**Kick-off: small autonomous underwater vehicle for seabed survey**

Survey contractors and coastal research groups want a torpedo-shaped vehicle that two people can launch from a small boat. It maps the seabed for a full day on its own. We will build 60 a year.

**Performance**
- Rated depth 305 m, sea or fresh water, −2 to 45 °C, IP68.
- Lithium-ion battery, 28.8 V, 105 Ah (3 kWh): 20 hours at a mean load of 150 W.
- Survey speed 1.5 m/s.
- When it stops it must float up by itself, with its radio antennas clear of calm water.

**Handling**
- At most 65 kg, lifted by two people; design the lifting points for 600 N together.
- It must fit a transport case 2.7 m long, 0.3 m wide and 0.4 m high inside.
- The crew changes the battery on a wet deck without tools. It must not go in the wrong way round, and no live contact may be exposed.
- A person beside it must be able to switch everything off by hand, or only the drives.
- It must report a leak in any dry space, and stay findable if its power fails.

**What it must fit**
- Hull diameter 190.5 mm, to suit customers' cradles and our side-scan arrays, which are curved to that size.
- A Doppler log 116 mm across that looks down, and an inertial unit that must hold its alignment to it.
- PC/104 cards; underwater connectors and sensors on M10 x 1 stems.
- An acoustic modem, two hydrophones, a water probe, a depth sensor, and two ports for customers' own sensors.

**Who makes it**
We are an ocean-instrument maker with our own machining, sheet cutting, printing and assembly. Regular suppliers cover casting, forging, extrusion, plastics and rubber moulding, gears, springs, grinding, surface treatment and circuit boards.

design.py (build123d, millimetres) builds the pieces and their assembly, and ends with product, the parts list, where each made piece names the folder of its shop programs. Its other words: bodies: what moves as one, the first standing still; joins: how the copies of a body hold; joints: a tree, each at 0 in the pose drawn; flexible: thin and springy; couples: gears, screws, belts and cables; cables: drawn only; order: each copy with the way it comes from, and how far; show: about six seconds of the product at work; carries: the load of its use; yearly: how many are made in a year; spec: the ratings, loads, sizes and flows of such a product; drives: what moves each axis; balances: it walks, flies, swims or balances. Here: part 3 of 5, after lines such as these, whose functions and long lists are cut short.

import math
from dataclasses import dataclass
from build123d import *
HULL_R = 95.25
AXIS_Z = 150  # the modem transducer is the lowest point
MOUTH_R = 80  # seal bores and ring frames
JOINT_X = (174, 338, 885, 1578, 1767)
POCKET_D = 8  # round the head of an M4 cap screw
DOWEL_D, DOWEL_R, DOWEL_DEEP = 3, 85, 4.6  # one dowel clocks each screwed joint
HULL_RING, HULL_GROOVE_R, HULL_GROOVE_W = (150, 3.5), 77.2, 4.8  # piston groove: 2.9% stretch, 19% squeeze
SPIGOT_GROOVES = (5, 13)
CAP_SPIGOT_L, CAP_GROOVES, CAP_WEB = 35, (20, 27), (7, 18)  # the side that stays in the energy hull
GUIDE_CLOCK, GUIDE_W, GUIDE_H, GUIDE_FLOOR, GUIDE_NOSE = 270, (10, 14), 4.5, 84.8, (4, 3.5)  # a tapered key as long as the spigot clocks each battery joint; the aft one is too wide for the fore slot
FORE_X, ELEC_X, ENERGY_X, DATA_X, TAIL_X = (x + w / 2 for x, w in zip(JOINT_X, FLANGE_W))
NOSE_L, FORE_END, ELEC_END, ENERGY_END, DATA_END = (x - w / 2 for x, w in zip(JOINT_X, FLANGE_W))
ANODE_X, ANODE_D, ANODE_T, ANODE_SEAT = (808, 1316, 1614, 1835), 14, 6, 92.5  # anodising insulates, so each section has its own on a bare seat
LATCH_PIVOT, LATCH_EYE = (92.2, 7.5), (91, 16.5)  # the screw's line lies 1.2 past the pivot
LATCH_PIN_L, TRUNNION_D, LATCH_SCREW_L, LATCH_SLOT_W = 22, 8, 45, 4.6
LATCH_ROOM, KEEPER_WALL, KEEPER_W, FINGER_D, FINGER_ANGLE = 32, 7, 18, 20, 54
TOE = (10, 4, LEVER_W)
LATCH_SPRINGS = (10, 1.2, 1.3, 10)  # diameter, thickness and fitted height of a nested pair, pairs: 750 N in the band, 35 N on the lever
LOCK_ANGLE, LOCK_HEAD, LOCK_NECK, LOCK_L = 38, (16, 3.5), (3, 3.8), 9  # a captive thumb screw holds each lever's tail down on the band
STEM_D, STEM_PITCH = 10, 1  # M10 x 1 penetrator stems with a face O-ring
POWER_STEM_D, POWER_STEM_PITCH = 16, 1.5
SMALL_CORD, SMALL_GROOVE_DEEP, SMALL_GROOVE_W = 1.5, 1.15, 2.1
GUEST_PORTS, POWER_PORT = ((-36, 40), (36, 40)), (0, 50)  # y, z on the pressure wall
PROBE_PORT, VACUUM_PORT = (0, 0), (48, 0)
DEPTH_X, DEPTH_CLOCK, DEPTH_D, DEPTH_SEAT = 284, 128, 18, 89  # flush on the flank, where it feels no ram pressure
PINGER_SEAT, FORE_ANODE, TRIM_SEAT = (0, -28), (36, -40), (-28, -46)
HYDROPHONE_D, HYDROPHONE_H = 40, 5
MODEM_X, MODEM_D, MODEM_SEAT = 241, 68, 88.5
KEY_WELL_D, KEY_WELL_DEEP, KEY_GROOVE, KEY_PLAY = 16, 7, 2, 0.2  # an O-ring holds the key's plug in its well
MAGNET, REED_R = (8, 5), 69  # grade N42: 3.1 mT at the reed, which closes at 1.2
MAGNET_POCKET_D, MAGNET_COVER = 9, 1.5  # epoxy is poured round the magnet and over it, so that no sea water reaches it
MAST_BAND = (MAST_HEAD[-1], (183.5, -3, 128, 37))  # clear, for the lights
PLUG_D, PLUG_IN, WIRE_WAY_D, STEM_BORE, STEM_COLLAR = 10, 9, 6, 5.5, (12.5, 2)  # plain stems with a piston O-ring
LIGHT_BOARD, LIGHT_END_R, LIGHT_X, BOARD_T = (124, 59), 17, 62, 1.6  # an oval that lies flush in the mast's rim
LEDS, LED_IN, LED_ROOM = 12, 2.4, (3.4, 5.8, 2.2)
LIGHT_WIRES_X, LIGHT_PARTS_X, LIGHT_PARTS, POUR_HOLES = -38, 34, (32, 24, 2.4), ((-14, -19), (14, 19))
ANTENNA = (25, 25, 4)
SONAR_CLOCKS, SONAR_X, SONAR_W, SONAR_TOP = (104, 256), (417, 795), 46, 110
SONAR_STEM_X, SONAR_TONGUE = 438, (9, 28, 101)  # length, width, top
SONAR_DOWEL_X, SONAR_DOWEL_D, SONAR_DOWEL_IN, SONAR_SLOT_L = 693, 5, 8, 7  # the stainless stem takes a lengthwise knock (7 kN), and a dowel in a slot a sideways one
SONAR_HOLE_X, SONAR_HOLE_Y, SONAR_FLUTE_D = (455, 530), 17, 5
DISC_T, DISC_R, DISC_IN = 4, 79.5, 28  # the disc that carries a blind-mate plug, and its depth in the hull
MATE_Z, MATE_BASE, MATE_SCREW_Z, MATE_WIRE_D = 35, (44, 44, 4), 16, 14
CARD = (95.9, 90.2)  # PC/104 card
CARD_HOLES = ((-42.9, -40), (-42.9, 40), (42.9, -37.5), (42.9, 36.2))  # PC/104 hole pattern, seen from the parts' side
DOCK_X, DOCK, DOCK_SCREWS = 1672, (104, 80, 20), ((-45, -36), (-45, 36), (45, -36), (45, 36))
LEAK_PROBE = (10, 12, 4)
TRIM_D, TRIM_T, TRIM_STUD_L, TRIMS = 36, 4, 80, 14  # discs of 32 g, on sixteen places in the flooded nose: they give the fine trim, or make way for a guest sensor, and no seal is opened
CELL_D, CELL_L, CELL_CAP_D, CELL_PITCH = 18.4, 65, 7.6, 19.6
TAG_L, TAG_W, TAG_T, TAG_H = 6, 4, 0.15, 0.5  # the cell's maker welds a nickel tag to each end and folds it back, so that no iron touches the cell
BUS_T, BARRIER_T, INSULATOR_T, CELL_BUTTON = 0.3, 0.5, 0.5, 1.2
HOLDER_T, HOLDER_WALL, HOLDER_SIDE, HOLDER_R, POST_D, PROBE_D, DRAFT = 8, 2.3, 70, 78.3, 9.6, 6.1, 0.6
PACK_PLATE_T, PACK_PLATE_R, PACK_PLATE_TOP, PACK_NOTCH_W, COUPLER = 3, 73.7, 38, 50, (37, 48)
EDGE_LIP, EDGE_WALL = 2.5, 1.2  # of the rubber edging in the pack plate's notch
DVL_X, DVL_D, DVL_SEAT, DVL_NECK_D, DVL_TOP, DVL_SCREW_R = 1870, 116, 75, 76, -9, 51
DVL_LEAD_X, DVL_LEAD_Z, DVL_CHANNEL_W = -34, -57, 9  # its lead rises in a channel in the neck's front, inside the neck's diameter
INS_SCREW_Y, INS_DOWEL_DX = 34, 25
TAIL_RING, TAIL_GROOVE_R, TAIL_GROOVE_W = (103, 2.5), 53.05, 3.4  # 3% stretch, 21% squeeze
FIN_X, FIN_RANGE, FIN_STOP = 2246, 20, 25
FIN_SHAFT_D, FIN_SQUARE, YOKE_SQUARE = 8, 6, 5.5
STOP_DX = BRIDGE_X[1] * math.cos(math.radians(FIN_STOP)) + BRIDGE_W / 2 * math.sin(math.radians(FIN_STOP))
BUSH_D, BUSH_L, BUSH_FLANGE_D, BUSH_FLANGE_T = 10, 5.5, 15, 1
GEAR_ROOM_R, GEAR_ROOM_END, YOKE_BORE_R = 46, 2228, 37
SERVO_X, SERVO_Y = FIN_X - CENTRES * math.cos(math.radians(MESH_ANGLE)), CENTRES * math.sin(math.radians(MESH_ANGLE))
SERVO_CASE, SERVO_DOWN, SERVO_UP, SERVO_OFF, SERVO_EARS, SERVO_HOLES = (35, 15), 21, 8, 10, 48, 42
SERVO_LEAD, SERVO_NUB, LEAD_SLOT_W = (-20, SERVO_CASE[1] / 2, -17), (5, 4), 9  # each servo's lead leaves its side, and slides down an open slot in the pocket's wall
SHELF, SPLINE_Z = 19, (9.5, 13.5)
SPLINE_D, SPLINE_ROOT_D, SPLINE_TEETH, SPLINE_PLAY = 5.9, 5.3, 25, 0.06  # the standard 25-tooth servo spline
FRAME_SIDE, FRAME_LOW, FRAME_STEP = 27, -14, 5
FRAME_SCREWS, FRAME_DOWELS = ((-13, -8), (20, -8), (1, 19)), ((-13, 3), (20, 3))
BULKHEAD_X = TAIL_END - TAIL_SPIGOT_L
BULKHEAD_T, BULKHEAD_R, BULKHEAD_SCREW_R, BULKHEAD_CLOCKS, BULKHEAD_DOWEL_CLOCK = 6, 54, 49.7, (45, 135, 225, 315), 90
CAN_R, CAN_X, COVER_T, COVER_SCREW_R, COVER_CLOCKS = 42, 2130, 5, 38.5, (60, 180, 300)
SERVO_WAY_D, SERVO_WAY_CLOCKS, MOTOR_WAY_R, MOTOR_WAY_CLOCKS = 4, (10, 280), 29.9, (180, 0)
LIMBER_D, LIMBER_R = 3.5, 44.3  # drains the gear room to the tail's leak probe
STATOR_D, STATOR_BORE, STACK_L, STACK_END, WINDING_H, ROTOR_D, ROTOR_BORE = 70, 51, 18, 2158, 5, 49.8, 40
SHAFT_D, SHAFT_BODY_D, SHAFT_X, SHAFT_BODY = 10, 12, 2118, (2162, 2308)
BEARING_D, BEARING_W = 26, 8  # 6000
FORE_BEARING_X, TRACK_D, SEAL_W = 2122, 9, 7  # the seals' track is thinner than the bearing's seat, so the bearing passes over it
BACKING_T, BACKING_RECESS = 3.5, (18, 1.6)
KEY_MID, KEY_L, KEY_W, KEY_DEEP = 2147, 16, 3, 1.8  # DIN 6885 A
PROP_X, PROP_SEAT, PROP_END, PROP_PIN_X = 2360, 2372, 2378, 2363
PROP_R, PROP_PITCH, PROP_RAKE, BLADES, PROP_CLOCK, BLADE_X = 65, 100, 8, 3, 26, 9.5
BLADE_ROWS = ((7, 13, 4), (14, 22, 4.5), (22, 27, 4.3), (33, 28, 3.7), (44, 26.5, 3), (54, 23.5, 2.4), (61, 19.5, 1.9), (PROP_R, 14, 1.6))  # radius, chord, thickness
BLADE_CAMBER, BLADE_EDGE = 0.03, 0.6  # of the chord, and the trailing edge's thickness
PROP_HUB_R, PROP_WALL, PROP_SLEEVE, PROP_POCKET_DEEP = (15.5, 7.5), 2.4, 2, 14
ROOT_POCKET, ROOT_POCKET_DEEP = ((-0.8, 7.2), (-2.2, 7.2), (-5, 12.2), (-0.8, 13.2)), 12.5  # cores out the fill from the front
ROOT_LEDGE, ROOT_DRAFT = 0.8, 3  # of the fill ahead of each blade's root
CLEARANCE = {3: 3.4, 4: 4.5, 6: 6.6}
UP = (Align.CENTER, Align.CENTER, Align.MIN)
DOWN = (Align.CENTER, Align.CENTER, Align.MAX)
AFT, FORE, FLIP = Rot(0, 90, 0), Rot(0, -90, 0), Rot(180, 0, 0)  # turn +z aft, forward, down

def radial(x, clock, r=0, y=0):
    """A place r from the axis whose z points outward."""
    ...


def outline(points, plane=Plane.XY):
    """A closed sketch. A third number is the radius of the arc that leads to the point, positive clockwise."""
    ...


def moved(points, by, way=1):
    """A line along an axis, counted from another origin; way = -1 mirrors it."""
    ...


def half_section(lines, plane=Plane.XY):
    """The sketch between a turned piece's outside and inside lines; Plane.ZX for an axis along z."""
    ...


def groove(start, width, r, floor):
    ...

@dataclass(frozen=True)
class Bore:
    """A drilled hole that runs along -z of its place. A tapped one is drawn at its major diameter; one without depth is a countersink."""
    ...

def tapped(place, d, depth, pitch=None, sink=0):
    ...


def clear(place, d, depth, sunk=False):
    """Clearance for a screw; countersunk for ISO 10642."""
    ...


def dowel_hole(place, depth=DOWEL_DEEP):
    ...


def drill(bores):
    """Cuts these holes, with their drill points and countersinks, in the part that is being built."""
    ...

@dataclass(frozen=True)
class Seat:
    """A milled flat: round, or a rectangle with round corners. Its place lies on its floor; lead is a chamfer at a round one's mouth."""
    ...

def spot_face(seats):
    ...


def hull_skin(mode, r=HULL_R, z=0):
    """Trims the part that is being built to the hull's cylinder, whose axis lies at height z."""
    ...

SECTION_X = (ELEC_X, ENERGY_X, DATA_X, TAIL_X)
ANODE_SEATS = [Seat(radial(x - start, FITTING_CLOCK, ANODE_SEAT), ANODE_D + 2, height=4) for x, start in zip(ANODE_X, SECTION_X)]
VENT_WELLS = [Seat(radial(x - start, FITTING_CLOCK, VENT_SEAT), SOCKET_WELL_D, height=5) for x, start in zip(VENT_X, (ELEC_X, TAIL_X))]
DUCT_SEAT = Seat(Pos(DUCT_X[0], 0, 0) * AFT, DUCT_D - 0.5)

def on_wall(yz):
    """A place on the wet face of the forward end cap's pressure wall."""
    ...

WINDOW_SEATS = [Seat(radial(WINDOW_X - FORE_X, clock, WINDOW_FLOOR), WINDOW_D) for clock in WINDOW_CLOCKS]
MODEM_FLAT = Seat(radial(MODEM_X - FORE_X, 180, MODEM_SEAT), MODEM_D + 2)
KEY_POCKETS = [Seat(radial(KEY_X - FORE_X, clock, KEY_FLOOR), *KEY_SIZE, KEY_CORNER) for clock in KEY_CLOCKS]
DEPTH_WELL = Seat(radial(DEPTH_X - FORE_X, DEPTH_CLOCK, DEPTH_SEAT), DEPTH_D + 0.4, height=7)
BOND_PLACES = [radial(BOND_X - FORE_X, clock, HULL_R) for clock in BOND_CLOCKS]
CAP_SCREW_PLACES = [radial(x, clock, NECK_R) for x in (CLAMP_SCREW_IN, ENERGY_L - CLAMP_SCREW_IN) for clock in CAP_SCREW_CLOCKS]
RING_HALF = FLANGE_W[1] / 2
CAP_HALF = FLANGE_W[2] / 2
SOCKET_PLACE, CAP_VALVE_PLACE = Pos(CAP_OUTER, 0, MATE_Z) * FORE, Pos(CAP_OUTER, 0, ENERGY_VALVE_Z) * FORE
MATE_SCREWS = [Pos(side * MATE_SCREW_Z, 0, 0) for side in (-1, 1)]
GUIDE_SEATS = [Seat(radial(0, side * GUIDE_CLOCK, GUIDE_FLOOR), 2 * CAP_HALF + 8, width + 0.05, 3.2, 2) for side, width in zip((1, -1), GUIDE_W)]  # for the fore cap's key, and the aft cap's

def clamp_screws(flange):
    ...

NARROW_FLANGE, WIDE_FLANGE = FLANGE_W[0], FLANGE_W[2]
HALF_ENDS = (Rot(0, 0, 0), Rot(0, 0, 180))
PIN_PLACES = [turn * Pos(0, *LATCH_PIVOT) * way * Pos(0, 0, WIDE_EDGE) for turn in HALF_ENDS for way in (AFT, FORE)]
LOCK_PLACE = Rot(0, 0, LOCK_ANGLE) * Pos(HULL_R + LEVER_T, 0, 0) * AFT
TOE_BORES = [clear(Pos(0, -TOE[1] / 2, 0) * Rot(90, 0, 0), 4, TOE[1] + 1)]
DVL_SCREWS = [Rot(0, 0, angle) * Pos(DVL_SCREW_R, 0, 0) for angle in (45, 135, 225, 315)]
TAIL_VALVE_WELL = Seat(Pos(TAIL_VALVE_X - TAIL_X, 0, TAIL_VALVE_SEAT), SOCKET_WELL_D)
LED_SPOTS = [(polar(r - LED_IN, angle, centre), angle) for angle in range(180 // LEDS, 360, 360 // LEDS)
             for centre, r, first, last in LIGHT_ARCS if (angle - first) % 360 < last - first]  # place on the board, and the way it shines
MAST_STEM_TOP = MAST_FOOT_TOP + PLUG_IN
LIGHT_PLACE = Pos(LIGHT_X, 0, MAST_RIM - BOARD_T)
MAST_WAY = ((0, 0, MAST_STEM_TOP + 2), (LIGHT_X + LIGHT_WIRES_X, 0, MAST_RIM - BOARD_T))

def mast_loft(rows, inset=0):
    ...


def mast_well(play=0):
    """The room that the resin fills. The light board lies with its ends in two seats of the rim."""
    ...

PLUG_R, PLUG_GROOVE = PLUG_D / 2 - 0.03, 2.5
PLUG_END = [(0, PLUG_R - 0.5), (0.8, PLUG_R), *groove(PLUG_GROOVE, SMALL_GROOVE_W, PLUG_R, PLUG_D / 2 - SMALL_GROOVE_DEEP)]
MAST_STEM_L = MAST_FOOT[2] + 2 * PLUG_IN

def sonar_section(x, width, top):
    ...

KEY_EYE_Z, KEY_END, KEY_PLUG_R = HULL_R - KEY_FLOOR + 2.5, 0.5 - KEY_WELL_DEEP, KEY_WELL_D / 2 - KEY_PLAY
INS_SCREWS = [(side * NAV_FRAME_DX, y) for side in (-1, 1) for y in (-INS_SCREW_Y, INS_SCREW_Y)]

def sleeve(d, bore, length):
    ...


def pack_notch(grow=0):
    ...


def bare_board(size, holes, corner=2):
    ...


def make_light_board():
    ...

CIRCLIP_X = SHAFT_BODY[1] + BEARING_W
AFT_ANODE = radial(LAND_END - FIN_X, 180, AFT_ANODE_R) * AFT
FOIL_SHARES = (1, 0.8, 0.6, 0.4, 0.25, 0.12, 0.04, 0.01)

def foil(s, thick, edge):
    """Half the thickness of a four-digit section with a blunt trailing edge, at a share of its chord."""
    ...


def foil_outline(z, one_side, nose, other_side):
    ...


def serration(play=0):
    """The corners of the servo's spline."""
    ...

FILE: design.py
FRAME_L = FIN_X - STOP_DX - BULKHEAD_X
SERVO_PLACES = [radial(SERVO_X - BULKHEAD_X, clock, SHELF, SERVO_Y) for clock in (0, 90)]
EAR_HOLES = [Pos(-SERVO_OFF + side * SERVO_HOLES / 2, 0, 0) for side in (-1, 1)]
SERVO_POCKETS = [Seat(place * Pos(-SERVO_OFF, 0, -SERVO_DOWN - 0.5), SERVO_CASE[0] + 0.8, SERVO_CASE[1] + 0.8, 3.2, SERVO_DOWN + 0.5) for place in SERVO_PLACES]
LEAD_SLOTS = [Seat(place * Pos(*SERVO_LEAD[:2], -SERVO_DOWN - 0.5), LEAD_SLOT_W, SERVO_CASE[1], 3.2, SERVO_DOWN + 0.5) for place in SERVO_PLACES]
FRAME_BORES = [Bore(FORE, SHAFT_BODY_D + 2, FRAME_L + 1),
               *(tapped(Pos(0, *yz) * FORE, 3, 7) for yz in FRAME_SCREWS), dowel_hole(Pos(0, *FRAME_DOWELS[0]) * FORE), Bore(Pos(0, *FRAME_DOWELS[1]) * FORE, DOWEL_D + 0.1, DOWEL_DEEP),
               *(tapped(place * ear, 3, 7) for place in SERVO_PLACES for ear in EAR_HOLES)]


def make_servo_frame():
    """Holds both servos beside the propeller shaft, and comes out with the motor after four screws"""
    with BuildPart() as frame:
        extrude(outline([(-SHELF, FRAME_LOW), (FRAME_SIDE, FRAME_LOW), (FRAME_SIDE, SHELF), (FRAME_STEP, SHELF), (FRAME_STEP, FRAME_SIDE), (-SHELF, FRAME_SIDE)], Plane.YZ), FRAME_L, dir=(1, 0, 0))
        spot_face([*SERVO_POCKETS, *LEAD_SLOTS])
        drill(FRAME_BORES)
    return frame.part


# ================================================================ Propeller drive
CAN_FLOOR = BULKHEAD_X - BULKHEAD_T
MOTOR_HOUSING_LINES = tuple(moved(line, -BULKHEAD_X) for line in (
    [(CAN_X, CAN_R - 0.3), (CAN_X + 0.3, CAN_R), (CAN_FLOOR, CAN_R), (CAN_FLOOR, BULKHEAD_R), (BULKHEAD_X, BULKHEAD_R), (BULKHEAD_X, GEAR_ROOM_R - 0.07),
     (BULKHEAD_X + 2.5, GEAR_ROOM_R - 0.07), (BULKHEAD_X + 3, GEAR_ROOM_R - 0.5)],
    [(CAN_X, STATOR_D / 2 + 0.5), (CAN_X + 0.5, STATOR_D / 2 + 0.025), (STACK_END, STATOR_D / 2 + 0.025), (STACK_END, STATOR_D / 2 - 1), (CAN_FLOOR, STATOR_D / 2 - 1), (CAN_FLOOR, 7),
     (BULKHEAD_X, 7), (BULKHEAD_X, GEAR_ROOM_R - 3), (BULKHEAD_X + 3, GEAR_ROOM_R - 3)]))
CAN_L = BULKHEAD_X - CAN_X
MOTOR_HOUSING_BORES = [*(tapped(radial(-CAN_L, clock, COVER_SCREW_R) * FORE, 3, 8) for clock in COVER_CLOCKS),
                       *(Bore(radial(-CAN_L, clock, COVER_SCREW_R) * FORE, SERVO_WAY_D, CAN_L + 1) for clock in SERVO_WAY_CLOCKS),
                       *(clear(radial(0, clock, BULKHEAD_SCREW_R) * AFT, 3, 7) for clock in BULKHEAD_CLOCKS),
                       dowel_hole(radial(0, BULKHEAD_DOWEL_CLOCK, BULKHEAD_SCREW_R) * AFT, 7), Bore(radial(3, 180, LIMBER_R) * AFT, LIMBER_D, BULKHEAD_T + 4),
                       *(clear(Pos(-BULKHEAD_T, *yz) * FORE, 3, 7, sunk=True) for yz in FRAME_SCREWS), *(dowel_hole(Pos(0, *yz) * AFT, 7) for yz in FRAME_DOWELS)]


def make_motor_housing():  # the stator's can and the tail bulkhead in one
    with BuildPart() as housing:
        revolve(half_section(MOTOR_HOUSING_LINES), Axis.X)
        drill(MOTOR_HOUSING_BORES)
    return housing.part


COVER_FRONT = FORE_BEARING_X - CAN_X - 1
COVER_LINES = ([(COVER_FRONT, 17.5), (COVER_FRONT + 0.5, 18), (-COVER_T, 18), (-COVER_T, CAN_R), (0, CAN_R), (0, STATOR_D / 2), (1.5, STATOR_D / 2), (2, STATOR_D / 2 - 0.5)],
               [(COVER_FRONT, BEARING_D / 2 + 0.5), (COVER_FRONT + 0.5, BEARING_D / 2), (1.5, BEARING_D / 2), (2, BEARING_D / 2 + 0.5)])
GROMMET_D, GROMMET_PLACES = 10, [radial(-COVER_T, clock, MOTOR_WAY_R - 1.4) * FORE for clock in MOTOR_WAY_CLOCKS]
COVER_BORES = [*(clear(radial(-COVER_T, clock, COVER_SCREW_R) * FORE, 3, 6) for clock in COVER_CLOCKS),
               *(Bore(radial(-COVER_T, clock, COVER_SCREW_R) * FORE, SERVO_WAY_D, 6) for clock in SERVO_WAY_CLOCKS),
               *(Bore(place, GROMMET_D, 8) for place in GROMMET_PLACES)]


def make_motor_cover():  # the front bearing floats in it
    with BuildPart() as cover:
        revolve(half_section(COVER_LINES), Axis.X)
        drill(COVER_BORES)
    return cover.part


HUB_X, ROTOR_L = FORE_BEARING_X + BEARING_W, STACK_L + 4
ROTOR_HUB_L = SHAFT_BODY[0] - HUB_X
ROTOR_HUB_LINES = ([(0, 7), (ROTOR_HUB_L - ROTOR_L - 2, 7), (ROTOR_HUB_L - ROTOR_L - 2, ROTOR_BORE / 2 - 0.5), (ROTOR_HUB_L - ROTOR_L - 1.5, ROTOR_BORE / 2 - 0.02),
                    (ROTOR_HUB_L - 2, ROTOR_BORE / 2 - 0.02), (ROTOR_HUB_L - 2, ROTOR_BORE / 2 + 2), (ROTOR_HUB_L, ROTOR_BORE / 2 + 2)],
                   [(0, SHAFT_D / 2 + 0.02), (ROTOR_HUB_L - 0.6, SHAFT_D / 2 + 0.02), (ROTOR_HUB_L, SHAFT_D / 2 + 0.6)])
KEYWAY_TOP = SHAFT_D / 2 + 1.4


def make_rotor_hub():
    with BuildPart() as hub:
        revolve(half_section(ROTOR_HUB_LINES), Axis.X)
        Box(ROTOR_HUB_L, KEYWAY_TOP, KEY_W, align=(Align.MIN, Align.MIN, Align.CENTER), mode=Mode.SUBTRACT)
    return hub.part


SHAFT_END, CENTRE_HOLE = PROP_END + 9, 2  # the stud reaches through the nut's nylon ring
CENTRE_CONE = [(0, CENTRE_HOLE * math.tan(math.radians(30))), (CENTRE_HOLE, 0)]
TRACK_X = (CIRCLIP_X + 2.6, PROP_SEAT - 1.5)

SHAFT_LINES = (moved([(SHAFT_X, SHAFT_D / 2 - 0.5), (SHAFT_X + 0.5, SHAFT_D / 2), *groove(FORE_BEARING_X - 1.1, 1.1, SHAFT_D / 2, 4.8), (SHAFT_BODY[0], SHAFT_D / 2),
                      (SHAFT_BODY[0], SHAFT_BODY_D / 2), (SHAFT_BODY[1], SHAFT_BODY_D / 2), (SHAFT_BODY[1], SHAFT_D / 2), *groove(CIRCLIP_X, 1.1, SHAFT_D / 2, 4.8),
                      (TRACK_X[0] - 0.5, SHAFT_D / 2), *((x, TRACK_D / 2) for x in TRACK_X), (PROP_SEAT, TRACK_D / 2 - 0.6), *groove(PROP_SEAT, 2, 3, 2.3), (SHAFT_END - 0.7, 3), (SHAFT_END, 2.3)], -SHAFT_X),
               [*CENTRE_CONE, *moved(CENTRE_CONE, SHAFT_END - SHAFT_X, -1)])
KEY_SLOT = Seat(radial(KEY_MID - SHAFT_X, 270, SHAFT_D / 2 - KEY_DEEP), KEY_L, KEY_W, KEY_W / 2 - 0.01, 3)
SHAFT_BORES = [Bore(Pos(PROP_PIN_X - SHAFT_X, 0, TRACK_D / 2), DOWEL_D, TRACK_D + 1, reamed=True)]


def make_propeller_shaft():
    with BuildPart() as shaft:
        revolve(half_section(SHAFT_LINES), Axis.X)
        spot_face([KEY_SLOT])
        drill(SHAFT_BORES)
    return shaft.part


BACKING_BORE_R = TRACK_D / 2 + 0.15
BACKING_LINES = ([(0, BEARING_D / 2 - 0.05), (BACKING_T, BEARING_D / 2 - 0.05)],
                 [(0, BACKING_RECESS[0] / 2), (BACKING_RECESS[1], BACKING_RECESS[0] / 2), (BACKING_RECESS[1], BACKING_BORE_R), (BACKING_T, BACKING_BORE_R)])


def make_backing_ring():  # bears a seal's whole back and its 1.4 kN; the recess clears the shaft's circlip
    with BuildPart() as ring:
        revolve(half_section(BACKING_LINES, Plane.ZX), Axis.Z)
    return ring.part


PROP_L = PROP_END - PROP_X
BLADE_TURNS = [Rot(PROP_CLOCK + k * 360 / BLADES, 0, 0) for k in range(BLADES)]


def blade_point(r, chord, share, ahead=0):
    """A point at a share of the chord from the leading edge, so far ahead of the pitch line. It is shifted along the shaft, so that the blade has no undercut."""
    pitch, along = math.atan(PROP_PITCH / (2 * math.pi * r)), (share - 0.5) * chord
    return BLADE_X + r * math.tan(math.radians(PROP_RAKE)) + along * math.sin(pitch) - ahead / math.cos(pitch), -along * math.cos(pitch)


def blade_section(r, chord, thick):
    """A four-digit section on a parabolic mean line."""
    side = lambda way: [blade_point(r, chord, s, 4 * BLADE_CAMBER * chord * s * (1 - s) + way * foil(s, thick, BLADE_EDGE)) for s in FOIL_SHARES]
    return foil_outline(r, side(1), blade_point(r, chord, 0), side(-1))


def blade_shadow():
    """The room between the hub's front face and one blade's pitch surface."""
    def section(r, chord):
        (x0, y0), (x1, y1) = (blade_point(r, chord, share) for share in (-ROOT_LEDGE / chord, 1 + ROOT_LEDGE / chord))
        slope = math.tan(math.radians(ROOT_DRAFT))
        return outline([(x0, y0), (x1, y1), (0, y1 - x1 * slope), (0, y0 + x0 * slope)], Plane.XY.offset(r))

    with BuildPart() as shadow:
        loft([section(r, chord) for r, chord, _ in BLADE_ROWS])
    return shadow.part


def root_drum():
    with BuildPart() as drum:
        revolve(half_section(([(0, PROP_HUB_R[0]), (2 * PROP_L, PROP_HUB_R[0] + 2 * PROP_L * math.tan(math.radians(DRAFT)))], None)), Axis.X)
    return drum.part


def hub_rooms():
    """The shaft's seat, the drive pin's slot, and the pockets between the ribs that bear the pin"""
    seat, slot = TRACK_D / 2 + 0.1, DOWEL_D + 0.3
    with BuildPart() as root_pocket:
        with BuildSketch(Plane.YZ):
            add(outline(ROOT_POCKET))
        extrude(amount=ROOT_POCKET_DEEP, taper=DRAFT)
    with BuildPart() as rooms:
        revolve(outline([(0, seat + PROP_SLEEVE), (0, PROP_HUB_R[0] - PROP_WALL), (PROP_POCKET_DEEP, seat + PROP_SLEEVE + 1.3), (PROP_POCKET_DEEP, seat + PROP_SLEEVE + 0.2)]), Axis.X)
        with Locations(*BLADE_TURNS):
            add(root_pocket.part)
        with BuildSketch(Plane.YZ.offset(PROP_POCKET_DEEP)):
            with GridLocations(slot + PROP_WALL, 0, 2, 1):
                Rectangle(PROP_WALL, 2 * PROP_HUB_R[0])
        extrude(amount=-PROP_POCKET_DEEP, taper=DRAFT, mode=Mode.SUBTRACT)
        with BuildSketch(Plane.YZ):
            Rectangle(slot + 0.2, 21)
        extrude(amount=PROP_PIN_X - PROP_X + slot / 2, taper=DRAFT)
        revolve(half_section(([(0, seat + 0.1), (PROP_SEAT - PROP_X, seat), (PROP_SEAT - PROP_X, CLEARANCE[6] / 2 + 0.05), (PROP_L, CLEARANCE[6] / 2)], None)), Axis.X)
    return rooms.part


def make_propeller():
    """Three right-handed blades of constant pitch, driven by a cross pin. Ahead of each blade's root the hub is filled out to its full diameter"""
    with BuildPart() as blade:
        add(blade_shadow())
        add(root_drum(), mode=Mode.INTERSECT)
        loft([blade_section(*row) for row in BLADE_ROWS])
    with BuildPart() as propeller:
        revolve(half_section(([(0, PROP_HUB_R[0]), (PROP_L, PROP_HUB_R[1], 45)], None)), Axis.X)
        with Locations(*BLADE_TURNS):
            add(blade.part)
        add(hub_rooms(), mode=Mode.SUBTRACT)
    return propeller.part


# ================================================================ Catalogue parts
EXTERNAL_CIRCLIP_T = 1  # ring thickness
EXTERNAL_CIRCLIP_LUG = 3.3  # height of the lugs, across the ring
EXTERNAL_CIRCLIP_B = 1.8  # ring's width opposite the gap
EXTERNAL_CIRCLIP_HOLE = 1.5  # plier holes
EXTERNAL_CIRCLIP_WIDE = 3.0  # width of a lug, along the ring
EXTERNAL_CIRCLIP_GROOVE = 9.6  # groove diameter
EXTERNAL_CIRCLIP_GAP = 2.4  # gap between the lugs, fitted


def make_external_circlip_ring():
    inner = EXTERNAL_CIRCLIP_GROOVE / 2  # it sits on the groove's floor
    across = EXTERNAL_CIRCLIP_GAP / 2 + EXTERNAL_CIRCLIP_WIDE / 2  # from the middle to a plier hole
    with BuildPart() as ring:
        with BuildSketch() as flat:
            with Locations((0, 0.2 * EXTERNAL_CIRCLIP_B)):
                Circle(inner + 0.8 * EXTERNAL_CIRCLIP_B)  # off centre: the ring thins towards its lugs
            with Locations((-across, -0.6 * inner), (across, -0.6 * inner)):
                Rectangle(EXTERNAL_CIRCLIP_WIDE, inner + EXTERNAL_CIRCLIP_LUG, align=(Align.CENTER, Align.MAX))
            Circle(inner + EXTERNAL_CIRCLIP_LUG, mode=Mode.INTERSECT)
            Circle(inner, mode=Mode.SUBTRACT)
            Rectangle(EXTERNAL_CIRCLIP_GAP, inner + 2 * EXTERNAL_CIRCLIP_LUG, align=(Align.CENTER, Align.MAX), mode=Mode.SUBTRACT)
            fillet(flat.vertices(), 0.15 * EXTERNAL_CIRCLIP_B)
            down = math.sqrt((inner + EXTERNAL_CIRCLIP_LUG - EXTERNAL_CIRCLIP_HOLE) ** 2 - across**2)
            with Locations((-across, -down), (across, -down)):
                Circle(EXTERNAL_CIRCLIP_HOLE / 2, mode=Mode.SUBTRACT)  # for the pliers
        extrude(amount=EXTERNAL_CIRCLIP_T)
    return ring.part


INTERNAL_CIRCLIP_T = 1.2  # ring thickness
INTERNAL_CIRCLIP_LUG = 4.7  # height of the lugs, across the ring
INTERNAL_CIRCLIP_B = 2.8  # ring's width opposite the gap
INTERNAL_CIRCLIP_HOLE = 2  # plier holes
INTERNAL_CIRCLIP_GROOVE = 27.2  # groove diameter
INTERNAL_CIRCLIP_GAP = 5.3  # gap between the lugs, fitted


def make_internal_circlip_ring():
    outer = INTERNAL_CIRCLIP_GROOVE / 2  # it presses on the groove's floor
    reach, across = outer - INTERNAL_CIRCLIP_LUG + INTERNAL_CIRCLIP_HOLE, INTERNAL_CIRCLIP_GAP / 2 + INTERNAL_CIRCLIP_HOLE  # a plier hole from the middle of the ring, and of the gap
    turn = math.asin(across / reach)
    with BuildPart() as ring:
        with BuildSketch() as flat:
            Circle(outer + INTERNAL_CIRCLIP_B)
            with Locations((0, -0.2 * INTERNAL_CIRCLIP_B)):
                Circle(outer - 0.8 * INTERNAL_CIRCLIP_B, mode=Mode.SUBTRACT)  # off centre: the ring thins towards its lugs
            with Locations(Location((0, 0, 0), (0, 0, math.degrees(turn)))):
                with Locations((-INTERNAL_CIRCLIP_GAP / 4, -outer)):
                    Rectangle(2 * INTERNAL_CIRCLIP_HOLE + INTERNAL_CIRCLIP_GAP / 2, 2 * INTERNAL_CIRCLIP_LUG)
            mirror(about=Plane.YZ)
            Circle(outer, mode=Mode.INTERSECT)
            Rectangle(INTERNAL_CIRCLIP_GAP, 2 * outer, align=(Align.CENTER, Align.MAX), mode=Mode.SUBTRACT)
            fillet(flat.vertices(), 0.2 * INTERNAL_CIRCLIP_B)
            with Locations(*[(side * across, -reach * math.cos(turn)) for side in (-1, 1)]):
                Circle(INTERNAL_CIRCLIP_HOLE / 2, mode=Mode.SUBTRACT)  # for the pliers
        extrude(amount=INTERNAL_CIRCLIP_T)
    return ring.part


SPRING_PIN_D = 2  # nominal diameter: that of the drilled hole
SPRING_PIN_L = 16  # length
SPRING_PIN_WALL = 0.4  # wall thickness
SPRING_PIN_CHAMFER = 0.45  # length of the tapered ends
SPRING_PIN_SLOT = 0.24  # slot width, fitted


def make_spring_pin_pin():
    with BuildPart() as pin:
        with Locations((0, 0, -SPRING_PIN_L / 2)):
            Cylinder(SPRING_PIN_D / 2, SPRING_PIN_L)
            chamfer(pin.edges().filter_by(GeomType.CIRCLE), SPRING_PIN_CHAMFER, 0.5 * SPRING_PIN_WALL)
            Cylinder(SPRING_PIN_D / 2 - SPRING_PIN_WALL, SPRING_PIN_L, mode=Mode.SUBTRACT)
        with Locations((0, -SPRING_PIN_D / 2, -SPRING_PIN_L / 2)):
            Box(SPRING_PIN_SLOT, SPRING_PIN_D, SPRING_PIN_L, mode=Mode.SUBTRACT)
    return pin.part


HEXAGON_STANDOFF_MALE_M = 3  # both threads, major diameter
HEXAGON_STANDOFF_MALE_PITCH = 0.5  # thread pitch
HEXAGON_STANDOFF_MALE_L = 8  # length of the hexagon, the height that it gives
HEXAGON_STANDOFF_MALE_STUD = 6  # stud length
HEXAGON_STANDOFF_MALE_AF = 5.5  # width across flats
HEXAGON_STANDOFF_MALE_DEPTH = 6  # female thread depth


def make_hexagon_standoff_male_standoff():
    up, down = (Align.CENTER, Align.CENTER, Align.MIN), (Align.CENTER, Align.CENTER, Align.MAX)
    with BuildPart() as standoff:
        Cylinder(0.59 * HEXAGON_STANDOFF_MALE_AF, HEXAGON_STANDOFF_MALE_L, align=up)
        chamfer(standoff.edges().filter_by(GeomType.CIRCLE), 0.08 * HEXAGON_STANDOFF_MALE_AF)  # turned ends, which cut the hexagon's corners
        with BuildSketch():
            RegularPolygon(HEXAGON_STANDOFF_MALE_AF / 2, 6, major_radius=False, rotation=30)
        extrude(amount=HEXAGON_STANDOFF_MALE_L, mode=Mode.INTERSECT)
        with Locations((0, 0, HEXAGON_STANDOFF_MALE_L)):
            Cylinder(HEXAGON_STANDOFF_MALE_M / 2, HEXAGON_STANDOFF_MALE_DEPTH, align=down, mode=Mode.SUBTRACT)  # female thread, at its major diameter
        Cylinder(HEXAGON_STANDOFF_MALE_M / 2 - 0.65 * HEXAGON_STANDOFF_MALE_PITCH, 1.5 * HEXAGON_STANDOFF_MALE_PITCH, align=down)  # undercut
        with Locations((0, 0, -1.5 * HEXAGON_STANDOFF_MALE_PITCH)):
            Cylinder(HEXAGON_STANDOFF_MALE_M / 2, HEXAGON_STANDOFF_MALE_STUD - 1.5 * HEXAGON_STANDOFF_MALE_PITCH, align=down)  # stud
        chamfer(standoff.edges().group_by(Axis.Z)[0], 0.6 * HEXAGON_STANDOFF_MALE_PITCH)
    return standoff.part


# ================================================================ Standard parts, all screws in A4 stainless
CAP_HEAD = {3: (5.5, 3, 2.5), 4: (7, 4, 3)}  # ISO 4762: diameter, height, key


def screw(d, length, head, key):
    """head: its outline from the shank up, as (z, r)."""
    with BuildPart() as part:
        revolve(half_section(([(-length, 0.39 * d), (-length + 0.12 * d, d / 2), *head], None), Plane.ZX), Axis.Z)
        with BuildSketch(Plane.XY.offset(head[-1][0])):
            RegularPolygon(key / 2, 6, major_radius=False)
        extrude(amount=-0.4 * d, mode=Mode.SUBTRACT)
    return part.part


def make_cap_screw(d, length):
    across, high, key = CAP_HEAD[d]
    return screw(d, length, [(0, d / 2), (0, across / 2), (0.9 * high, across / 2), (high, 0.45 * across)], key)


def make_button_screw(d, length):
    return screw(d, length, [(0, d / 2), (0, 0.95 * d), (0.08 * d, 0.95 * d), (0.55 * d, 0.42 * d, 1.1 * d)], 0.62 * d)


def make_sunk_screw(d, length):
    return screw(d, length, [(-0.62 * d, d / 2), (0, 1.12 * d)], 0.62 * d)


def make_hexagon_bolt(d, length, flats, high):
    with BuildPart() as bolt:
        with BuildSketch():
            RegularPolygon(flats / 2, 6, major_radius=False)
        extrude(amount=high)
        revolve(half_section(([(-length, 0.4 * d), (-length + 0.1 * d, d / 2), (0, d / 2)], None), Plane.ZX), Axis.Z)
    return bolt.part


def make_lock_screw():
    """Its thread is run through the lever's, which then turns free on the neck."""
    (across, high), (neck_d, neck_l) = LOCK_HEAD, LOCK_NECK
    with BuildPart() as lock:
        add(turned([(-LOCK_L, 1.6), (0.4 - LOCK_L, 2), (-neck_l, 2), (-neck_l, neck_d / 2), (0, neck_d / 2), (0, across / 2), (high - 1, across / 2), (high, across / 2 - 2)]))
        with PolarLocations(across / 2, 24):  # knurl
            Cylinder(0.4, high, align=UP, mode=Mode.SUBTRACT)
    return lock.part


def make_tapping_screw():
    return turned([(-9.5, 0.3), (-7.2, 1.45), (0, 1.45), (0, 2.75), (1.4, 2.75), (2.4, 1.8)])


def make_bearing_ring(outer, bore):
    return turned([(0, outer / 2 - 0.3), (0.3, outer / 2), (BEARING_W - 0.3, outer / 2), (BEARING_W, outer / 2 - 0.3)],
                  [(0, bore / 2 + 0.3), (0.3, bore / 2), (BEARING_W - 0.3, bore / 2), (BEARING_W, bore / 2 + 0.3)])


def make_nut(d, flats, high, dome=0, collar=0):
    with BuildPart() as nut:
        with BuildSketch():
            RegularPolygon(flats / 2, 6, major_radius=False)
        extrude(amount=high)
        if dome:
            revolve(half_section(([(high, 0.475 * flats), (dome - 0.475 * flats, 0.475 * flats), (dome, 0, 0.475 * flats)], None), Plane.ZX), Axis.Z)
        if collar:
            Cylinder(0.45 * flats, high + collar, align=UP)
        Cylinder(d / 2, dome - 2 if dome else high + collar, align=UP, mode=Mode.SUBTRACT)
    return nut.part


def make_pin(d, length, align=UP):
    with BuildPart() as pin:
        Cylinder(d / 2, length, align=align)
        chamfer(pin.edges().filter_by(GeomType.CIRCLE), min(d / 10, 0.3))
    return pin.part


def make_o_ring(bore, cord):
    with BuildPart() as ring:
        Torus((bore + cord) / 2, cord / 2)
    return ring.part


def make_piston_ring(bore, cord, floor_r):
    """An O-ring as it sits, stretched onto its groove's floor."""
    return make_o_ring(2 * floor_r, cord * math.sqrt((bore + cord) / (2 * floor_r + cord)))


def turned(outside, inside=None):
    with BuildPart() as part:
        revolve(half_section((outside, inside), Plane.ZX), Axis.Z)
    return part.part


def make_disc_springs(d, thick, high, count):
    """A stack for an M4 rod, face to face and back to back, as it is fitted."""
    outer, inner = d / 2, 2.1
    disc = [(0, outer), (0, outer - 0.2), (high - thick, inner), (high, inner), (high, inner + 0.2), (thick, outer)]
    with BuildPart() as stack:
        for k in range(count):
            revolve(outline(moved(disc, (k + k % 2) * high, (-1) ** k), Plane.ZX), Axis.Z)
    return stack.part


def make_cell():
    """With a folded tag on each end, which gives to the cells' scatter in length."""
    shoulder, fold, bend = CELL_L - CELL_BUTTON, (TAG_L - TAG_H) / 2, TAG_H / 2
    tag = outline([(-TAG_L / 2, 0), (fold, 0), (fold, TAG_H, -bend), (-TAG_L / 2, TAG_H), (-TAG_L / 2, TAG_H - TAG_T), (fold, TAG_H - TAG_T), (fold, TAG_T, bend - TAG_T), (-TAG_L / 2, TAG_T)], Plane.XZ)
    with BuildPart() as cell:
        add(turned([(0, CELL_D / 2 - 0.4), (0.5, CELL_D / 2), (shoulder - 0.5, CELL_D / 2), (shoulder, CELL_D / 2 - 0.4), (shoulder, CELL_CAP_D / 2), (CELL_L, CELL_CAP_D / 2)]))
        for end in (FLIP, Pos(0, 0, CELL_L)):
            extrude(end * tag, TAG_W / 2, both=True)
    return cell.part


def make_bush():
    low = BUSH_FLANGE_T - BUSH_L
    return turned([(low, BUSH_D / 2 - 0.45), (low + 0.8, BUSH_D / 2), (0, BUSH_D / 2), (0, BUSH_FLANGE_D / 2), (BUSH_FLANGE_T, BUSH_FLANGE_D / 2)],
                  [(low, FIN_SHAFT_D / 2), (BUSH_FLANGE_T - 0.3, FIN_SHAFT_D / 2), (BUSH_FLANGE_T, FIN_SHAFT_D / 2 + 0.3)])


def make_lip_seal():
    """The sprung lip opens toward +z."""
    r, rim = TRACK_D / 2, BEARING_D / 2
    with BuildPart() as seal:
        revolve(outline([(0, rim - 0.5), (0.7, rim), (SEAL_W, rim), (SEAL_W, rim - 2), (2, rim - 2), (2, r + 2.2), (6.5, r + 2.2), (6.5, r + 1.4), (5, r), (2, r + 0.4), (0, r + 0.4)], Plane.ZX), Axis.Z)
    return seal.part


def make_grommet():
    wall, rim = COVER_T + 2, GROMMET_D / 2 + 1
    return turned([(-wall - 1, rim), *groove(-wall, wall, rim, GROMMET_D / 2), (1, rim)], [(-wall - 1, 3.9), (1, 3.9)])


def make_edging():
    """A rubber channel, as it lies bent round the pack plate's notch."""
    with BuildPart() as edging:
        extrude(Pos(0, 0, -EDGE_WALL) * (pack_notch(EDGE_LIP) - pack_notch(-EDGE_WALL)), PACK_PLATE_T + 2 * EDGE_WALL)
        extrude(pack_notch(EDGE_LIP + 1) - pack_notch(), PACK_PLATE_T, mode=Mode.SUBTRACT)
        Cylinder(PACK_PLATE_R - 1, 4 * PACK_PLATE_T, mode=Mode.INTERSECT)
    return edging.part


def make_fuse(d, length):
    """On the tag by which it is soldered."""
    return turned([(0, 3), (0.5, 3), (0.5, d / 6), (3, d / 6), (3, d / 2), (3 + length, d / 2)])


def make_parallel_key():
    with BuildPart() as key:
        with BuildSketch():
            SlotOverall(KEY_L, KEY_W)
        extrude(amount=KEY_W)
    return key.part


# ================================================================ Bought units
def face_groove(bore):
    """Cuts the groove for a face O-ring of that bore in the underside of the part that is being built."""
    r = bore / 2 - 0.2
    revolve(outline(groove(r, SMALL_GROOVE_W, 0, SMALL_GROOVE_DEEP), Plane.XZ), Axis.Z, mode=Mode.SUBTRACT)


def penetrator(body, stem_l, flats=19, hexagon=6, stem_d=STEM_D):
    """A unit on a threaded stem that seals with a face O-ring; body: its outline above the hexagon, as (z, r)."""
    with BuildPart() as unit:
        revolve(half_section(([(-stem_l, stem_d / 2 - 0.6), (0.6 - stem_l, stem_d / 2), (hexagon, stem_d / 2), *moved(body, hexagon)], None), Plane.ZX), Axis.Z)
        if hexagon:
            with BuildSketch():
                RegularPolygon(flats / 2, 6, major_radius=False)
            extrude(amount=hexagon)
        face_groove(stem_d + 2)
    return unit.part


def make_guest_port():
    return penetrator([(0, 7.7), (8, 7.7), (8, 11), (30, 11), (32, 6), (42, 5)], 12)


def make_power_port():
    return penetrator([(0, 11), (8, 11), (8, 15), (34, 15), (36, 9), (48, 8)], 12, 26, 7, POWER_STEM_D)


def make_depth_sensor():
    high = HULL_R - DEPTH_SEAT - 0.5
    with BuildPart() as sensor:
        add(penetrator([(0, DEPTH_D / 2), (high, DEPTH_D / 2)], 9, hexagon=0))
        with Locations(*((x, 0, high) for x in (-6, 0, 6))):  # the port, between two holes for a pin spanner
            Hole(1.25, 3)
    return sensor.part


def make_water_probe():
    return penetrator([(0, 10), (40, 10), (44, 6), (66, 6), (70, 2, 4)], 12)


def make_vacuum_valve():
    return penetrator([(0, 8), (2, 8), (2.5, 7.5)], 10, hexagon=4)


def make_vent():
    return penetrator([(0, 6), (1, 6), (1, 8), (9, 8), (10, 7)], 10, hexagon=4)


def make_service_socket():  # a socket spanner passes over its cap
    return penetrator([(0, 8), (2, 8), (2, 9), (13, 9), (14.5, 7.5)], 12, hexagon=4)


def make_trunk_coupler():
    return turned([(-16, 6), (0, 6), (0, 9), (4, 9), (4, 7), (16, 7)])


def make_hydrophone():
    return penetrator([(0, HYDROPHONE_D / 2), (HYDROPHONE_H, HYDROPHONE_D / 2)], 6, hexagon=0)


def make_modem_transducer():
    r, low, rim = MODEM_D / 2, AXIS_Z - MODEM_SEAT, HULL_R - MODEM_SEAT + 0.3
    return penetrator([(0, r), (rim, r), (rim, r + 4), (rim + 6, r + 4), (rim + 10, r), (low - 12, r), (low, r - 12, 12)], 8.5, hexagon=0)


def make_pinger():
    return turned([(-6, 2), (0, 2), (0, 11), (62, 11), (62, 10), (76, 10), (82, 4, 6)])


def make_reed_switch():
    return turned([(-6, 3), (0, 3), (0, 4), (46, 4), (47, 3)])


def make_side_scan_array():
    """The origin is on the hull's axis, under the middle of the array; its stem lies toward -x."""
    length, middle = SONAR_X[1] - SONAR_X[0], sum(SONAR_X) / 2
    with BuildPart() as array:
        extrude(sonar_section(0, SONAR_W, SONAR_TOP), length / 2, both=True)
        with Locations((0, 0, SONAR_TONGUE[2])):
            Box(length + 2 * SONAR_TONGUE[0], SONAR_TONGUE[1], 12, align=DOWN)
        hull_skin(Mode.SUBTRACT)
        stem = Pos(SONAR_STEM_X - middle, 0, HULL_R - PLUG_IN)
        revolve(stem * half_section(([*PLUG_END, (PLUG_IN + 1, PLUG_R)], None), Plane.ZX), Axis(stem))
        with BuildSketch(Plane.XY.offset(HULL_R - 1)):
            with Locations((SONAR_DOWEL_X - middle, 0)):
                SlotOverall(SONAR_SLOT_L, SONAR_DOWEL_D + 0.1)
        extrude(amount=SONAR_DOWEL_IN + 1, mode=Mode.SUBTRACT)
        drill(Bore(Pos(x - middle, side * SONAR_HOLE_Y, SONAR_TOP), 3, 2) for x in SONAR_HOLE_X for side in (-1, 1))
        with Locations(*((x - middle, side * SONAR_W / 2, SONAR_TOP) for x in SONAR_HOLE_X for side in (-1, 1))):  # a flute down the flank beside each hole
            Cylinder(SONAR_FLUTE_D / 2, SONAR_TOP - MOUTH_R, align=DOWN, mode=Mode.SUBTRACT)
    return array.part


MATE_GAP = ENERGY_X + CAP_WEB[0] - ELEC_END + DISC_IN
MATE_BODY, MATE_PIN_Y, MATE_REACH = (14, 28), 18, 23


def mate_base():
    with BuildSketch() as base:
        RectangleRounded(*MATE_BASE[:2], 5)
        with Locations(*MATE_SCREWS):
            Circle(CLEARANCE[4] / 2, mode=Mode.SUBTRACT)
    return base.sketch


def make_blind_mate_socket():
    with BuildPart() as socket:
        extrude(mate_base(), MATE_BASE[2])
        Box(*MATE_BODY, MATE_REACH, align=UP)
        with GridLocations(0, 2 * MATE_PIN_Y, 1, 2):  # guide pins
            Cylinder(2, MATE_REACH + 4, align=UP)
        chamfer(socket.edges().group_by(Axis.Z)[-1], 1.2)
        face_groove(16)
    return socket.part


def make_blind_mate_plug():
    with BuildPart() as plug:
        extrude(mate_base(), MATE_BASE[2])
        Box(MATE_BODY[0] + 6, MATE_BASE[1], MATE_GAP - MATE_REACH + 8, align=UP)
        with Locations((0, 0, MATE_GAP - MATE_REACH - 1)):  # the hull faces meet before the plug bottoms
            Box(*MATE_BODY, 10, align=UP, mode=Mode.SUBTRACT)
            with GridLocations(0, 2 * MATE_PIN_Y, 1, 2):
                Cylinder(2.2, 18, mode=Mode.SUBTRACT)
    return plug.part


CARD_PLUG_Y, CARD_PLUG_H = 38, 9


def card(chips, fins=0):
    """A bought PC/104 card with a row of plugs along each side."""
    with BuildPart() as board:
        add(bare_board(CARD, CARD_HOLES))
        for x, y, length, width, height in (*chips, (0, -CARD_PLUG_Y, 66, 8, CARD_PLUG_H), (0, CARD_PLUG_Y, 66, 8, CARD_PLUG_H)):
            with Locations((x, y, BOARD_T)):
                Box(length, width, height, align=UP)
        if fins:
            x, y, length, width, height = chips[0]
            with Locations((x, y, BOARD_T + 4)):
                with GridLocations(0, width / fins, 1, fins - 1):
                    Box(length, 0.6 * width / fins, height, align=UP, mode=Mode.SUBTRACT)
    return board.part


def make_modem_card():
    return card(((-22, -8, 30, 30, 20), (20, 12, 22, 22, 3), (22, -18, 26, 12, 12)))


def make_sonar_card():
    return card(((14, 0, 40, 40, 12), (-28, 15, 24, 24, 8), (-28, -15, 24, 24, 8)), fins=7)


def make_computer_card():
    return card(((-6, 0, 62, 56, 18), (36, 0, 12, 44, 5)), fins=10)


def make_switch_card():
    return card(((0, 0, 26, 26, 8), (-28, 0, 14, 50, 6), (28, 0, 14, 50, 6)), fins=5)


DRIVE_BAY = (96, 56, 14)


def make_drive_dock():
    with BuildPart() as dock:
        Box(*DOCK[:2], 2, align=UP)
        Box(DOCK[0], DRIVE_BAY[1] + 6, DOCK[2], align=UP)
        with Locations((-DOCK[0] / 2, 0, DOCK[2] / 2)):
            Box(2 * DRIVE_BAY[0], *DRIVE_BAY[1:], mode=Mode.SUBTRACT)
        with Locations(*DOCK_SCREWS):
            Cylinder(CLEARANCE[3] / 2, 6, mode=Mode.SUBTRACT)
    return dock.part


def make_data_drive():
    with BuildPart() as drive:
        with Locations((DRIVE_BAY[0] - DOCK[0] / 2, 0, DOCK[2] / 2)):
            Box(DRIVE_BAY[0] + 4, *DRIVE_BAY[1:], align=(Align.MAX, Align.CENTER, Align.CENTER))
            Box(DRIVE_BAY[0] + 16, 36, 4, align=(Align.MAX, Align.CENTER, Align.CENTER))  # latch handle
    return drive.part


def make_leak_probe():
    with BuildPart() as probe:
        Box(*LEAK_PROBE, align=UP)
        hull_skin(Mode.INTERSECT, MOUTH_R - 0.06, MOUTH_R)
    return probe.part


DVL_CORD, DVL_RING, DVL_GROOVE_DEEP, DVL_SCREW_SEAT = 2.5, 82, 1.9, 6


def make_doppler_log():
    """Its urethane face follows the hull; the electronics stand in its neck, and its lead lies in the neck's channel as it goes in."""
    neck, floor = DVL_SEAT + DVL_TOP, DVL_SEAT + DVL_LEAD_Z
    with BuildPart() as log:
        Cylinder(DVL_D / 2, HULL_R - DVL_SEAT, align=UP)
        hull_skin(Mode.INTERSECT, z=-DVL_SEAT)
        Cylinder(DVL_NECK_D / 2, neck, align=DOWN)
        chamfer(log.edges().group_by(Axis.Z)[0], 1)
        with BuildSketch(Plane.XY.offset(-floor)):
            SlotCenterPoint((DVL_LEAD_X - DVL_CHANNEL_W, 0), (DVL_LEAD_X, 0), DVL_CHANNEL_W)
        extrude(amount=-neck, mode=Mode.SUBTRACT)
        with Locations((DVL_LEAD_X, 0, -floor)):  # the lead's gland
            Cylinder(3.2, 5, align=DOWN)
        revolve(outline(groove(DVL_RING / 2 - 0.4, TAIL_GROOVE_W, 0, DVL_GROOVE_DEEP), Plane.XZ), Axis.Z, mode=Mode.SUBTRACT)
        spot_face(Seat(place * Pos(0, 0, DVL_SCREW_SEAT), POCKET_D, height=15) for place in DVL_SCREWS)
        drill(clear(place * FLIP, 4, DVL_SCREW_SEAT) for place in DVL_SCREWS)
        drill(dowel_hole(Pos(side * INS_DOWEL_DX, 0, -neck) * FLIP, 5.5) for side in (-1, 1))
    return log.part


INS_BASE, INS_CASE = (100, 80, 6), (76, 72, 54)


def make_inertial_unit():
    with BuildPart() as unit:
        for length, width, height in (INS_BASE, INS_CASE):
            with BuildSketch():
                RectangleRounded(length, width, 6)
            extrude(amount=height)
        drill(clear(Pos(x, y, INS_BASE[2]), 4, 7) for x, y in INS_SCREWS)
        drill(dowel_hole(Pos(side * INS_DOWEL_DX, 0, 0) * FLIP) for side in (-1, 1))
    return unit.part


def make_antenna():
    with BuildPart() as patch:
        Box(*ANTENNA, align=UP)
        chamfer(patch.edges().filter_by(Axis.Z), 2)
    return patch.part


MAST_LEADS = ((2.5, 0, 1.1), (1.2, -0.8, -1.3), (1.2, 0.8, -1.3))  # diameter, and place in the stem: lights, GPS, wireless


def make_mast_potting():
    """Clear resin from the stem to the cap, on both sides of the light board; its rim is the band that the lights shine through."""
    low, high = (Vector(p) for p in MAST_WAY)
    with BuildPart() as resin:
        add([mast_well(0.02), mast_loft(MAST_BAND)])
        with Locations(LIGHT_PLACE):
            add(make_light_board(), mode=Mode.SUBTRACT)
        with Locations(LIGHT_PLACE * Pos(0, 0, BOARD_T)):
            add(make_antenna(), mode=Mode.SUBTRACT)
            with GridLocations(2 * LIGHT_PARTS_X, 0, 2, 1):  # the resin runs round the board's parts here, and between the leads
                Box(*LIGHT_PARTS, align=UP, mode=Mode.SUBTRACT)
            with Locations(*(Pos(*spot) * Rot(0, 0, angle) for spot, angle in LED_SPOTS)):
                Box(*LED_ROOM, align=UP, mode=Mode.SUBTRACT)
        with Locations(Plane(low, z_dir=high - low) * Pos(0, 0, -1)):
            Cylinder(STEM_BORE / 2 - 0.25, (high - low).length + 2, align=UP, mode=Mode.SUBTRACT)
        with Locations((0, 0, MAST_STEM_TOP)):
            Cylinder(STEM_BORE / 2, 3, align=UP, mode=Mode.SUBTRACT)
            Cylinder(PLUG_D / 2, PLUG_IN, align=DOWN, mode=Mode.SUBTRACT)
    return resin.part


def make_key_potting():
    with BuildPart() as resin:
        Cylinder(MAGNET_POCKET_D / 2 - 0.02, MAGNET_COVER + MAGNET[1], align=UP)
        with Locations((0, 0, MAGNET_COVER)):
            Cylinder(MAGNET[0] / 2 + 0.02, MAGNET[1], align=UP, mode=Mode.SUBTRACT)
    return resin.part


def make_stem_potting():  # keeps the hull dry if the mast is knocked off
    with BuildPart() as resin:
        Cylinder(STEM_BORE / 2 - 0.02, MAST_STEM_L, align=UP)
        for d, x, y in MAST_LEADS:
            with Locations((x, y)):
                Cylinder(d / 2, MAST_STEM_L, align=UP, mode=Mode.SUBTRACT)
    return resin.part


def make_servo_case():
    """The ears' underside lies on z = 0, and the output's axis is z."""
    with BuildPart() as case:
        for length, low, high in ((SERVO_CASE[0], -SERVO_DOWN, SERVO_UP), (SERVO_EARS, 0, 2)):
            with BuildSketch(Plane.XY.offset(low)):
                with Locations((-SERVO_OFF, 0)):
                    RectangleRounded(length, SERVO_CASE[1], 2.5)
            extrude(amount=high - low)
        Cylinder(5, SPLINE_Z[0], align=UP)
        with Locations(Pos(*SERVO_LEAD) * Rot(-90, 0, 0)):  # the lead's strain relief
            Cylinder(SERVO_NUB[0] / 2, SERVO_NUB[1], align=UP)
        with Locations((0, 0, SPLINE_Z[0])):
            Hole(SPLINE_D / 2 + 0.1, 3)
        with Locations(*EAR_HOLES):
            Cylinder(1.6, 6, mode=Mode.SUBTRACT)
    return case.part


def make_servo_output():
    low, top = SPLINE_Z[0] - 3, SPLINE_Z[1]
    with BuildPart() as output:
        extrude(outline(serration(), Plane.XY.offset(low)), top - low)
        with Locations((0, 0, top)):
            Hole(1.5, 6)
    return output.part

def make_stator():
    with BuildPart() as stator:
        add(sleeve(STATOR_D, STATOR_BORE, STACK_L))
        with PolarLocations(STATOR_BORE / 2, 18):  # slot mouths
            Box(2.4, 1.2, STACK_L, align=UP, mode=Mode.SUBTRACT)
    return stator.part


def make_windings():
    outer, inner = STATOR_D / 2 - 2, STATOR_BORE / 2 + 1.3
    end = [(0, outer), (WINDING_H - 1.5, outer), (WINDING_H, outer - 1.5), (WINDING_H, inner + 1.5), (WINDING_H - 1.5, inner), (0, inner)]
    with BuildPart() as windings:
        revolve(outline(moved(end, STACK_L), Plane.ZX), Axis.Z)
        revolve(outline(moved(end, 0, -1), Plane.ZX), Axis.Z)
        with Locations((0, 0, -WINDING_H), (0, 0, STACK_L + WINDING_H)):
            with PolarLocations((outer + inner) / 2, 18, 10):  # between the coils
                Box(9, 1, 1.5 * WINDING_H, mode=Mode.SUBTRACT)
    return windings.part


def make_rotor():
    with BuildPart() as rotor:
        add(sleeve(ROTOR_D, ROTOR_BORE, ROTOR_L))
        with PolarLocations(ROTOR_D / 2, 20):  # between the magnets
            Box(5, 0.5, ROTOR_L, align=UP, mode=Mode.SUBTRACT)
    return rotor.part


# ================================================================ Where every copy stands, about the hull's axis
ACROSS, TURN = Location(Plane.YZ), Rot(0, 0, 180)  # a flat piece stands across the hull; a piece faces the other way
SIDES = (-1, 1)


def station(x):
    return Pos(x, 0, 0)


def within(parents, children):
    return [parent * child for parent in parents for child in children]


def lifted(places, z):
    return within(places, [Pos(0, 0, z)])


def spots(points, z=0):
    return [Pos(x, y, z) for x, y in points]


def hull_rings(half, grooves, way):
    return [station(way * (half + start + HULL_GROOVE_W / 2)) * AFT for start in grooves]


AT = {"Nose": [station(0)], "Forward end cap": [station(FORE_X)], "Electronics hull": [station(ELEC_X)], "Energy hull": [station(ENERGY_X)],
      "Data hull": [station(DATA_X)], "Tail housing": [station(TAIL_X)], "Fin housing": [station(FIN_X)]}
FORE_CAP, ELEC_HULL, TAIL = station(FORE_X), station(ELEC_X), station(TAIL_X)

# Hull joints
AT["Joint ring"] = [station(JOINT_X[1]), station(JOINT_X[4]) * TURN]
AT["Energy end cap"] = CAPS = [station(JOINT_X[2]), station(JOINT_X[3]) * TURN]
AT["Hull O-ring"] = [*within(AT["Joint ring"], [*hull_rings(RING_HALF, SPIGOT_GROOVES, -1), *hull_rings(RING_HALF, SPIGOT_GROOVES, 1)]),
                     *within(CAPS, [*hull_rings(CAP_HALF, SPIGOT_GROOVES, -1), *hull_rings(CAP_HALF, CAP_GROOVES, 1)])]
AT["Joint dowel"] = [Pos(x - 6, 0, DOWEL_R) * AFT for x in (JOINT_X[0], JOINT_X[1], JOINT_X[4])]
AT["Guide key"], AT["Wide guide key"] = ([cap * seat.place] for cap, seat in zip(CAPS, GUIDE_SEATS))
AT["Guide screw"] = lifted([*AT["Guide key"], *AT["Wide guide key"]], GUIDE_H - 0.09)
AT["Cap screw"] = within([station(ENERGY_X)], lifted(CAP_SCREW_PLACES, -0.1))
AT["Clamp half"] = [radial(JOINT_X[k], clock) for k in (0, 1, 4) for clock in (90, 270)]
AT["Clamp screw"] = within(AT["Clamp half"], clamp_screws(NARROW_FLANGE))
AT["Keeper half"], AT["Latch half"] = ([radial(JOINT_X[k], clock) for k in (2, 3)] for clock in (90, GUIDE_CLOCK))
AT["Latch pin"] = lifted(within(AT["Latch half"], PIN_PLACES), -LATCH_PIN_L - 0.5)
AT["Latch lever"] = within(AT["Latch half"], [turn * ACROSS for turn in HALF_ENDS])
AT["Latch trunnion"] = within(AT["Latch lever"], [Pos(*LATCH_EYE)])
AT["Latch toe"] = within(AT["Latch lever"], [Pos(LATCH_EYE[0], -KEEPER_WALL - TOE[1] / 2)])
AT["Latch spring"] = within(AT["Latch toe"], [bore.place for bore in TOE_BORES])
AT["Latch screw"] = lifted(AT["Latch spring"], LATCH_SPRINGS[2] * LATCH_SPRINGS[3])
AT["Lock screw"] = within(AT["Latch lever"], [LOCK_PLACE])

# Forward end cap
AT["Guest port"] = [FORE_CAP * on_wall(yz) for yz in GUEST_PORTS]
AT["Power port"] = [FORE_CAP * on_wall(POWER_PORT)]
AT["Depth sensor"] = [FORE_CAP * DEPTH_WELL.place]
AT["Water probe"] = [FORE_CAP * on_wall(PROBE_PORT)]
AT["Probe duct"] = [DUCT_SEAT.place]
AT["Pinger"] = [FORE_CAP * on_wall(PINGER_SEAT)]
AT["Vacuum valve"] = [FORE_CAP * on_wall(VACUUM_PORT), *within(CAPS, [CAP_VALVE_PLACE]), TAIL * TAIL_VALVE_WELL.place]
AT["Vent"] = [ELEC_HULL * VENT_WELLS[0].place, TAIL * VENT_WELLS[1].place]
AT["Anode"] = [FORE_CAP * on_wall(FORE_ANODE), *(station(x) * seat.place for x, seat in zip(SECTION_X, ANODE_SEATS)), station(FIN_X) * AFT_ANODE]
AT["Anode screw"] = lifted(AT["Anode"], ANODE_T)
AT["Hydrophone"] = AT["Acoustic window"] = [FORE_CAP * seat.place for seat in WINDOW_SEATS]
AT["Bonding screw"] = within([FORE_CAP], lifted(BOND_PLACES, -0.09))
AT["Modem transducer"] = [FORE_CAP * MODEM_FLAT.place]
AT["Switch key"] = [FORE_CAP * pocket.place for pocket in KEY_POCKETS]
AT["Key potting"], AT["Key O-ring"] = lifted(AT["Switch key"], KEY_END), lifted(AT["Switch key"], KEY_END + KEY_GROOVE + SMALL_GROOVE_W / 2)
AT["Key magnet"] = lifted(AT["Key potting"], MAGNET_COVER)
TRIM_PLACE = FORE_CAP * on_wall(TRIM_SEAT)
AT["Trim weight"] = [TRIM_PLACE * Pos(0, 0, k * TRIM_T) for k in range(TRIMS)]
AT["Trim stud"], AT["Trim nut"] = lifted([TRIM_PLACE], TRIM_STUD_L - 6), lifted([TRIM_PLACE], TRIMS * TRIM_T)
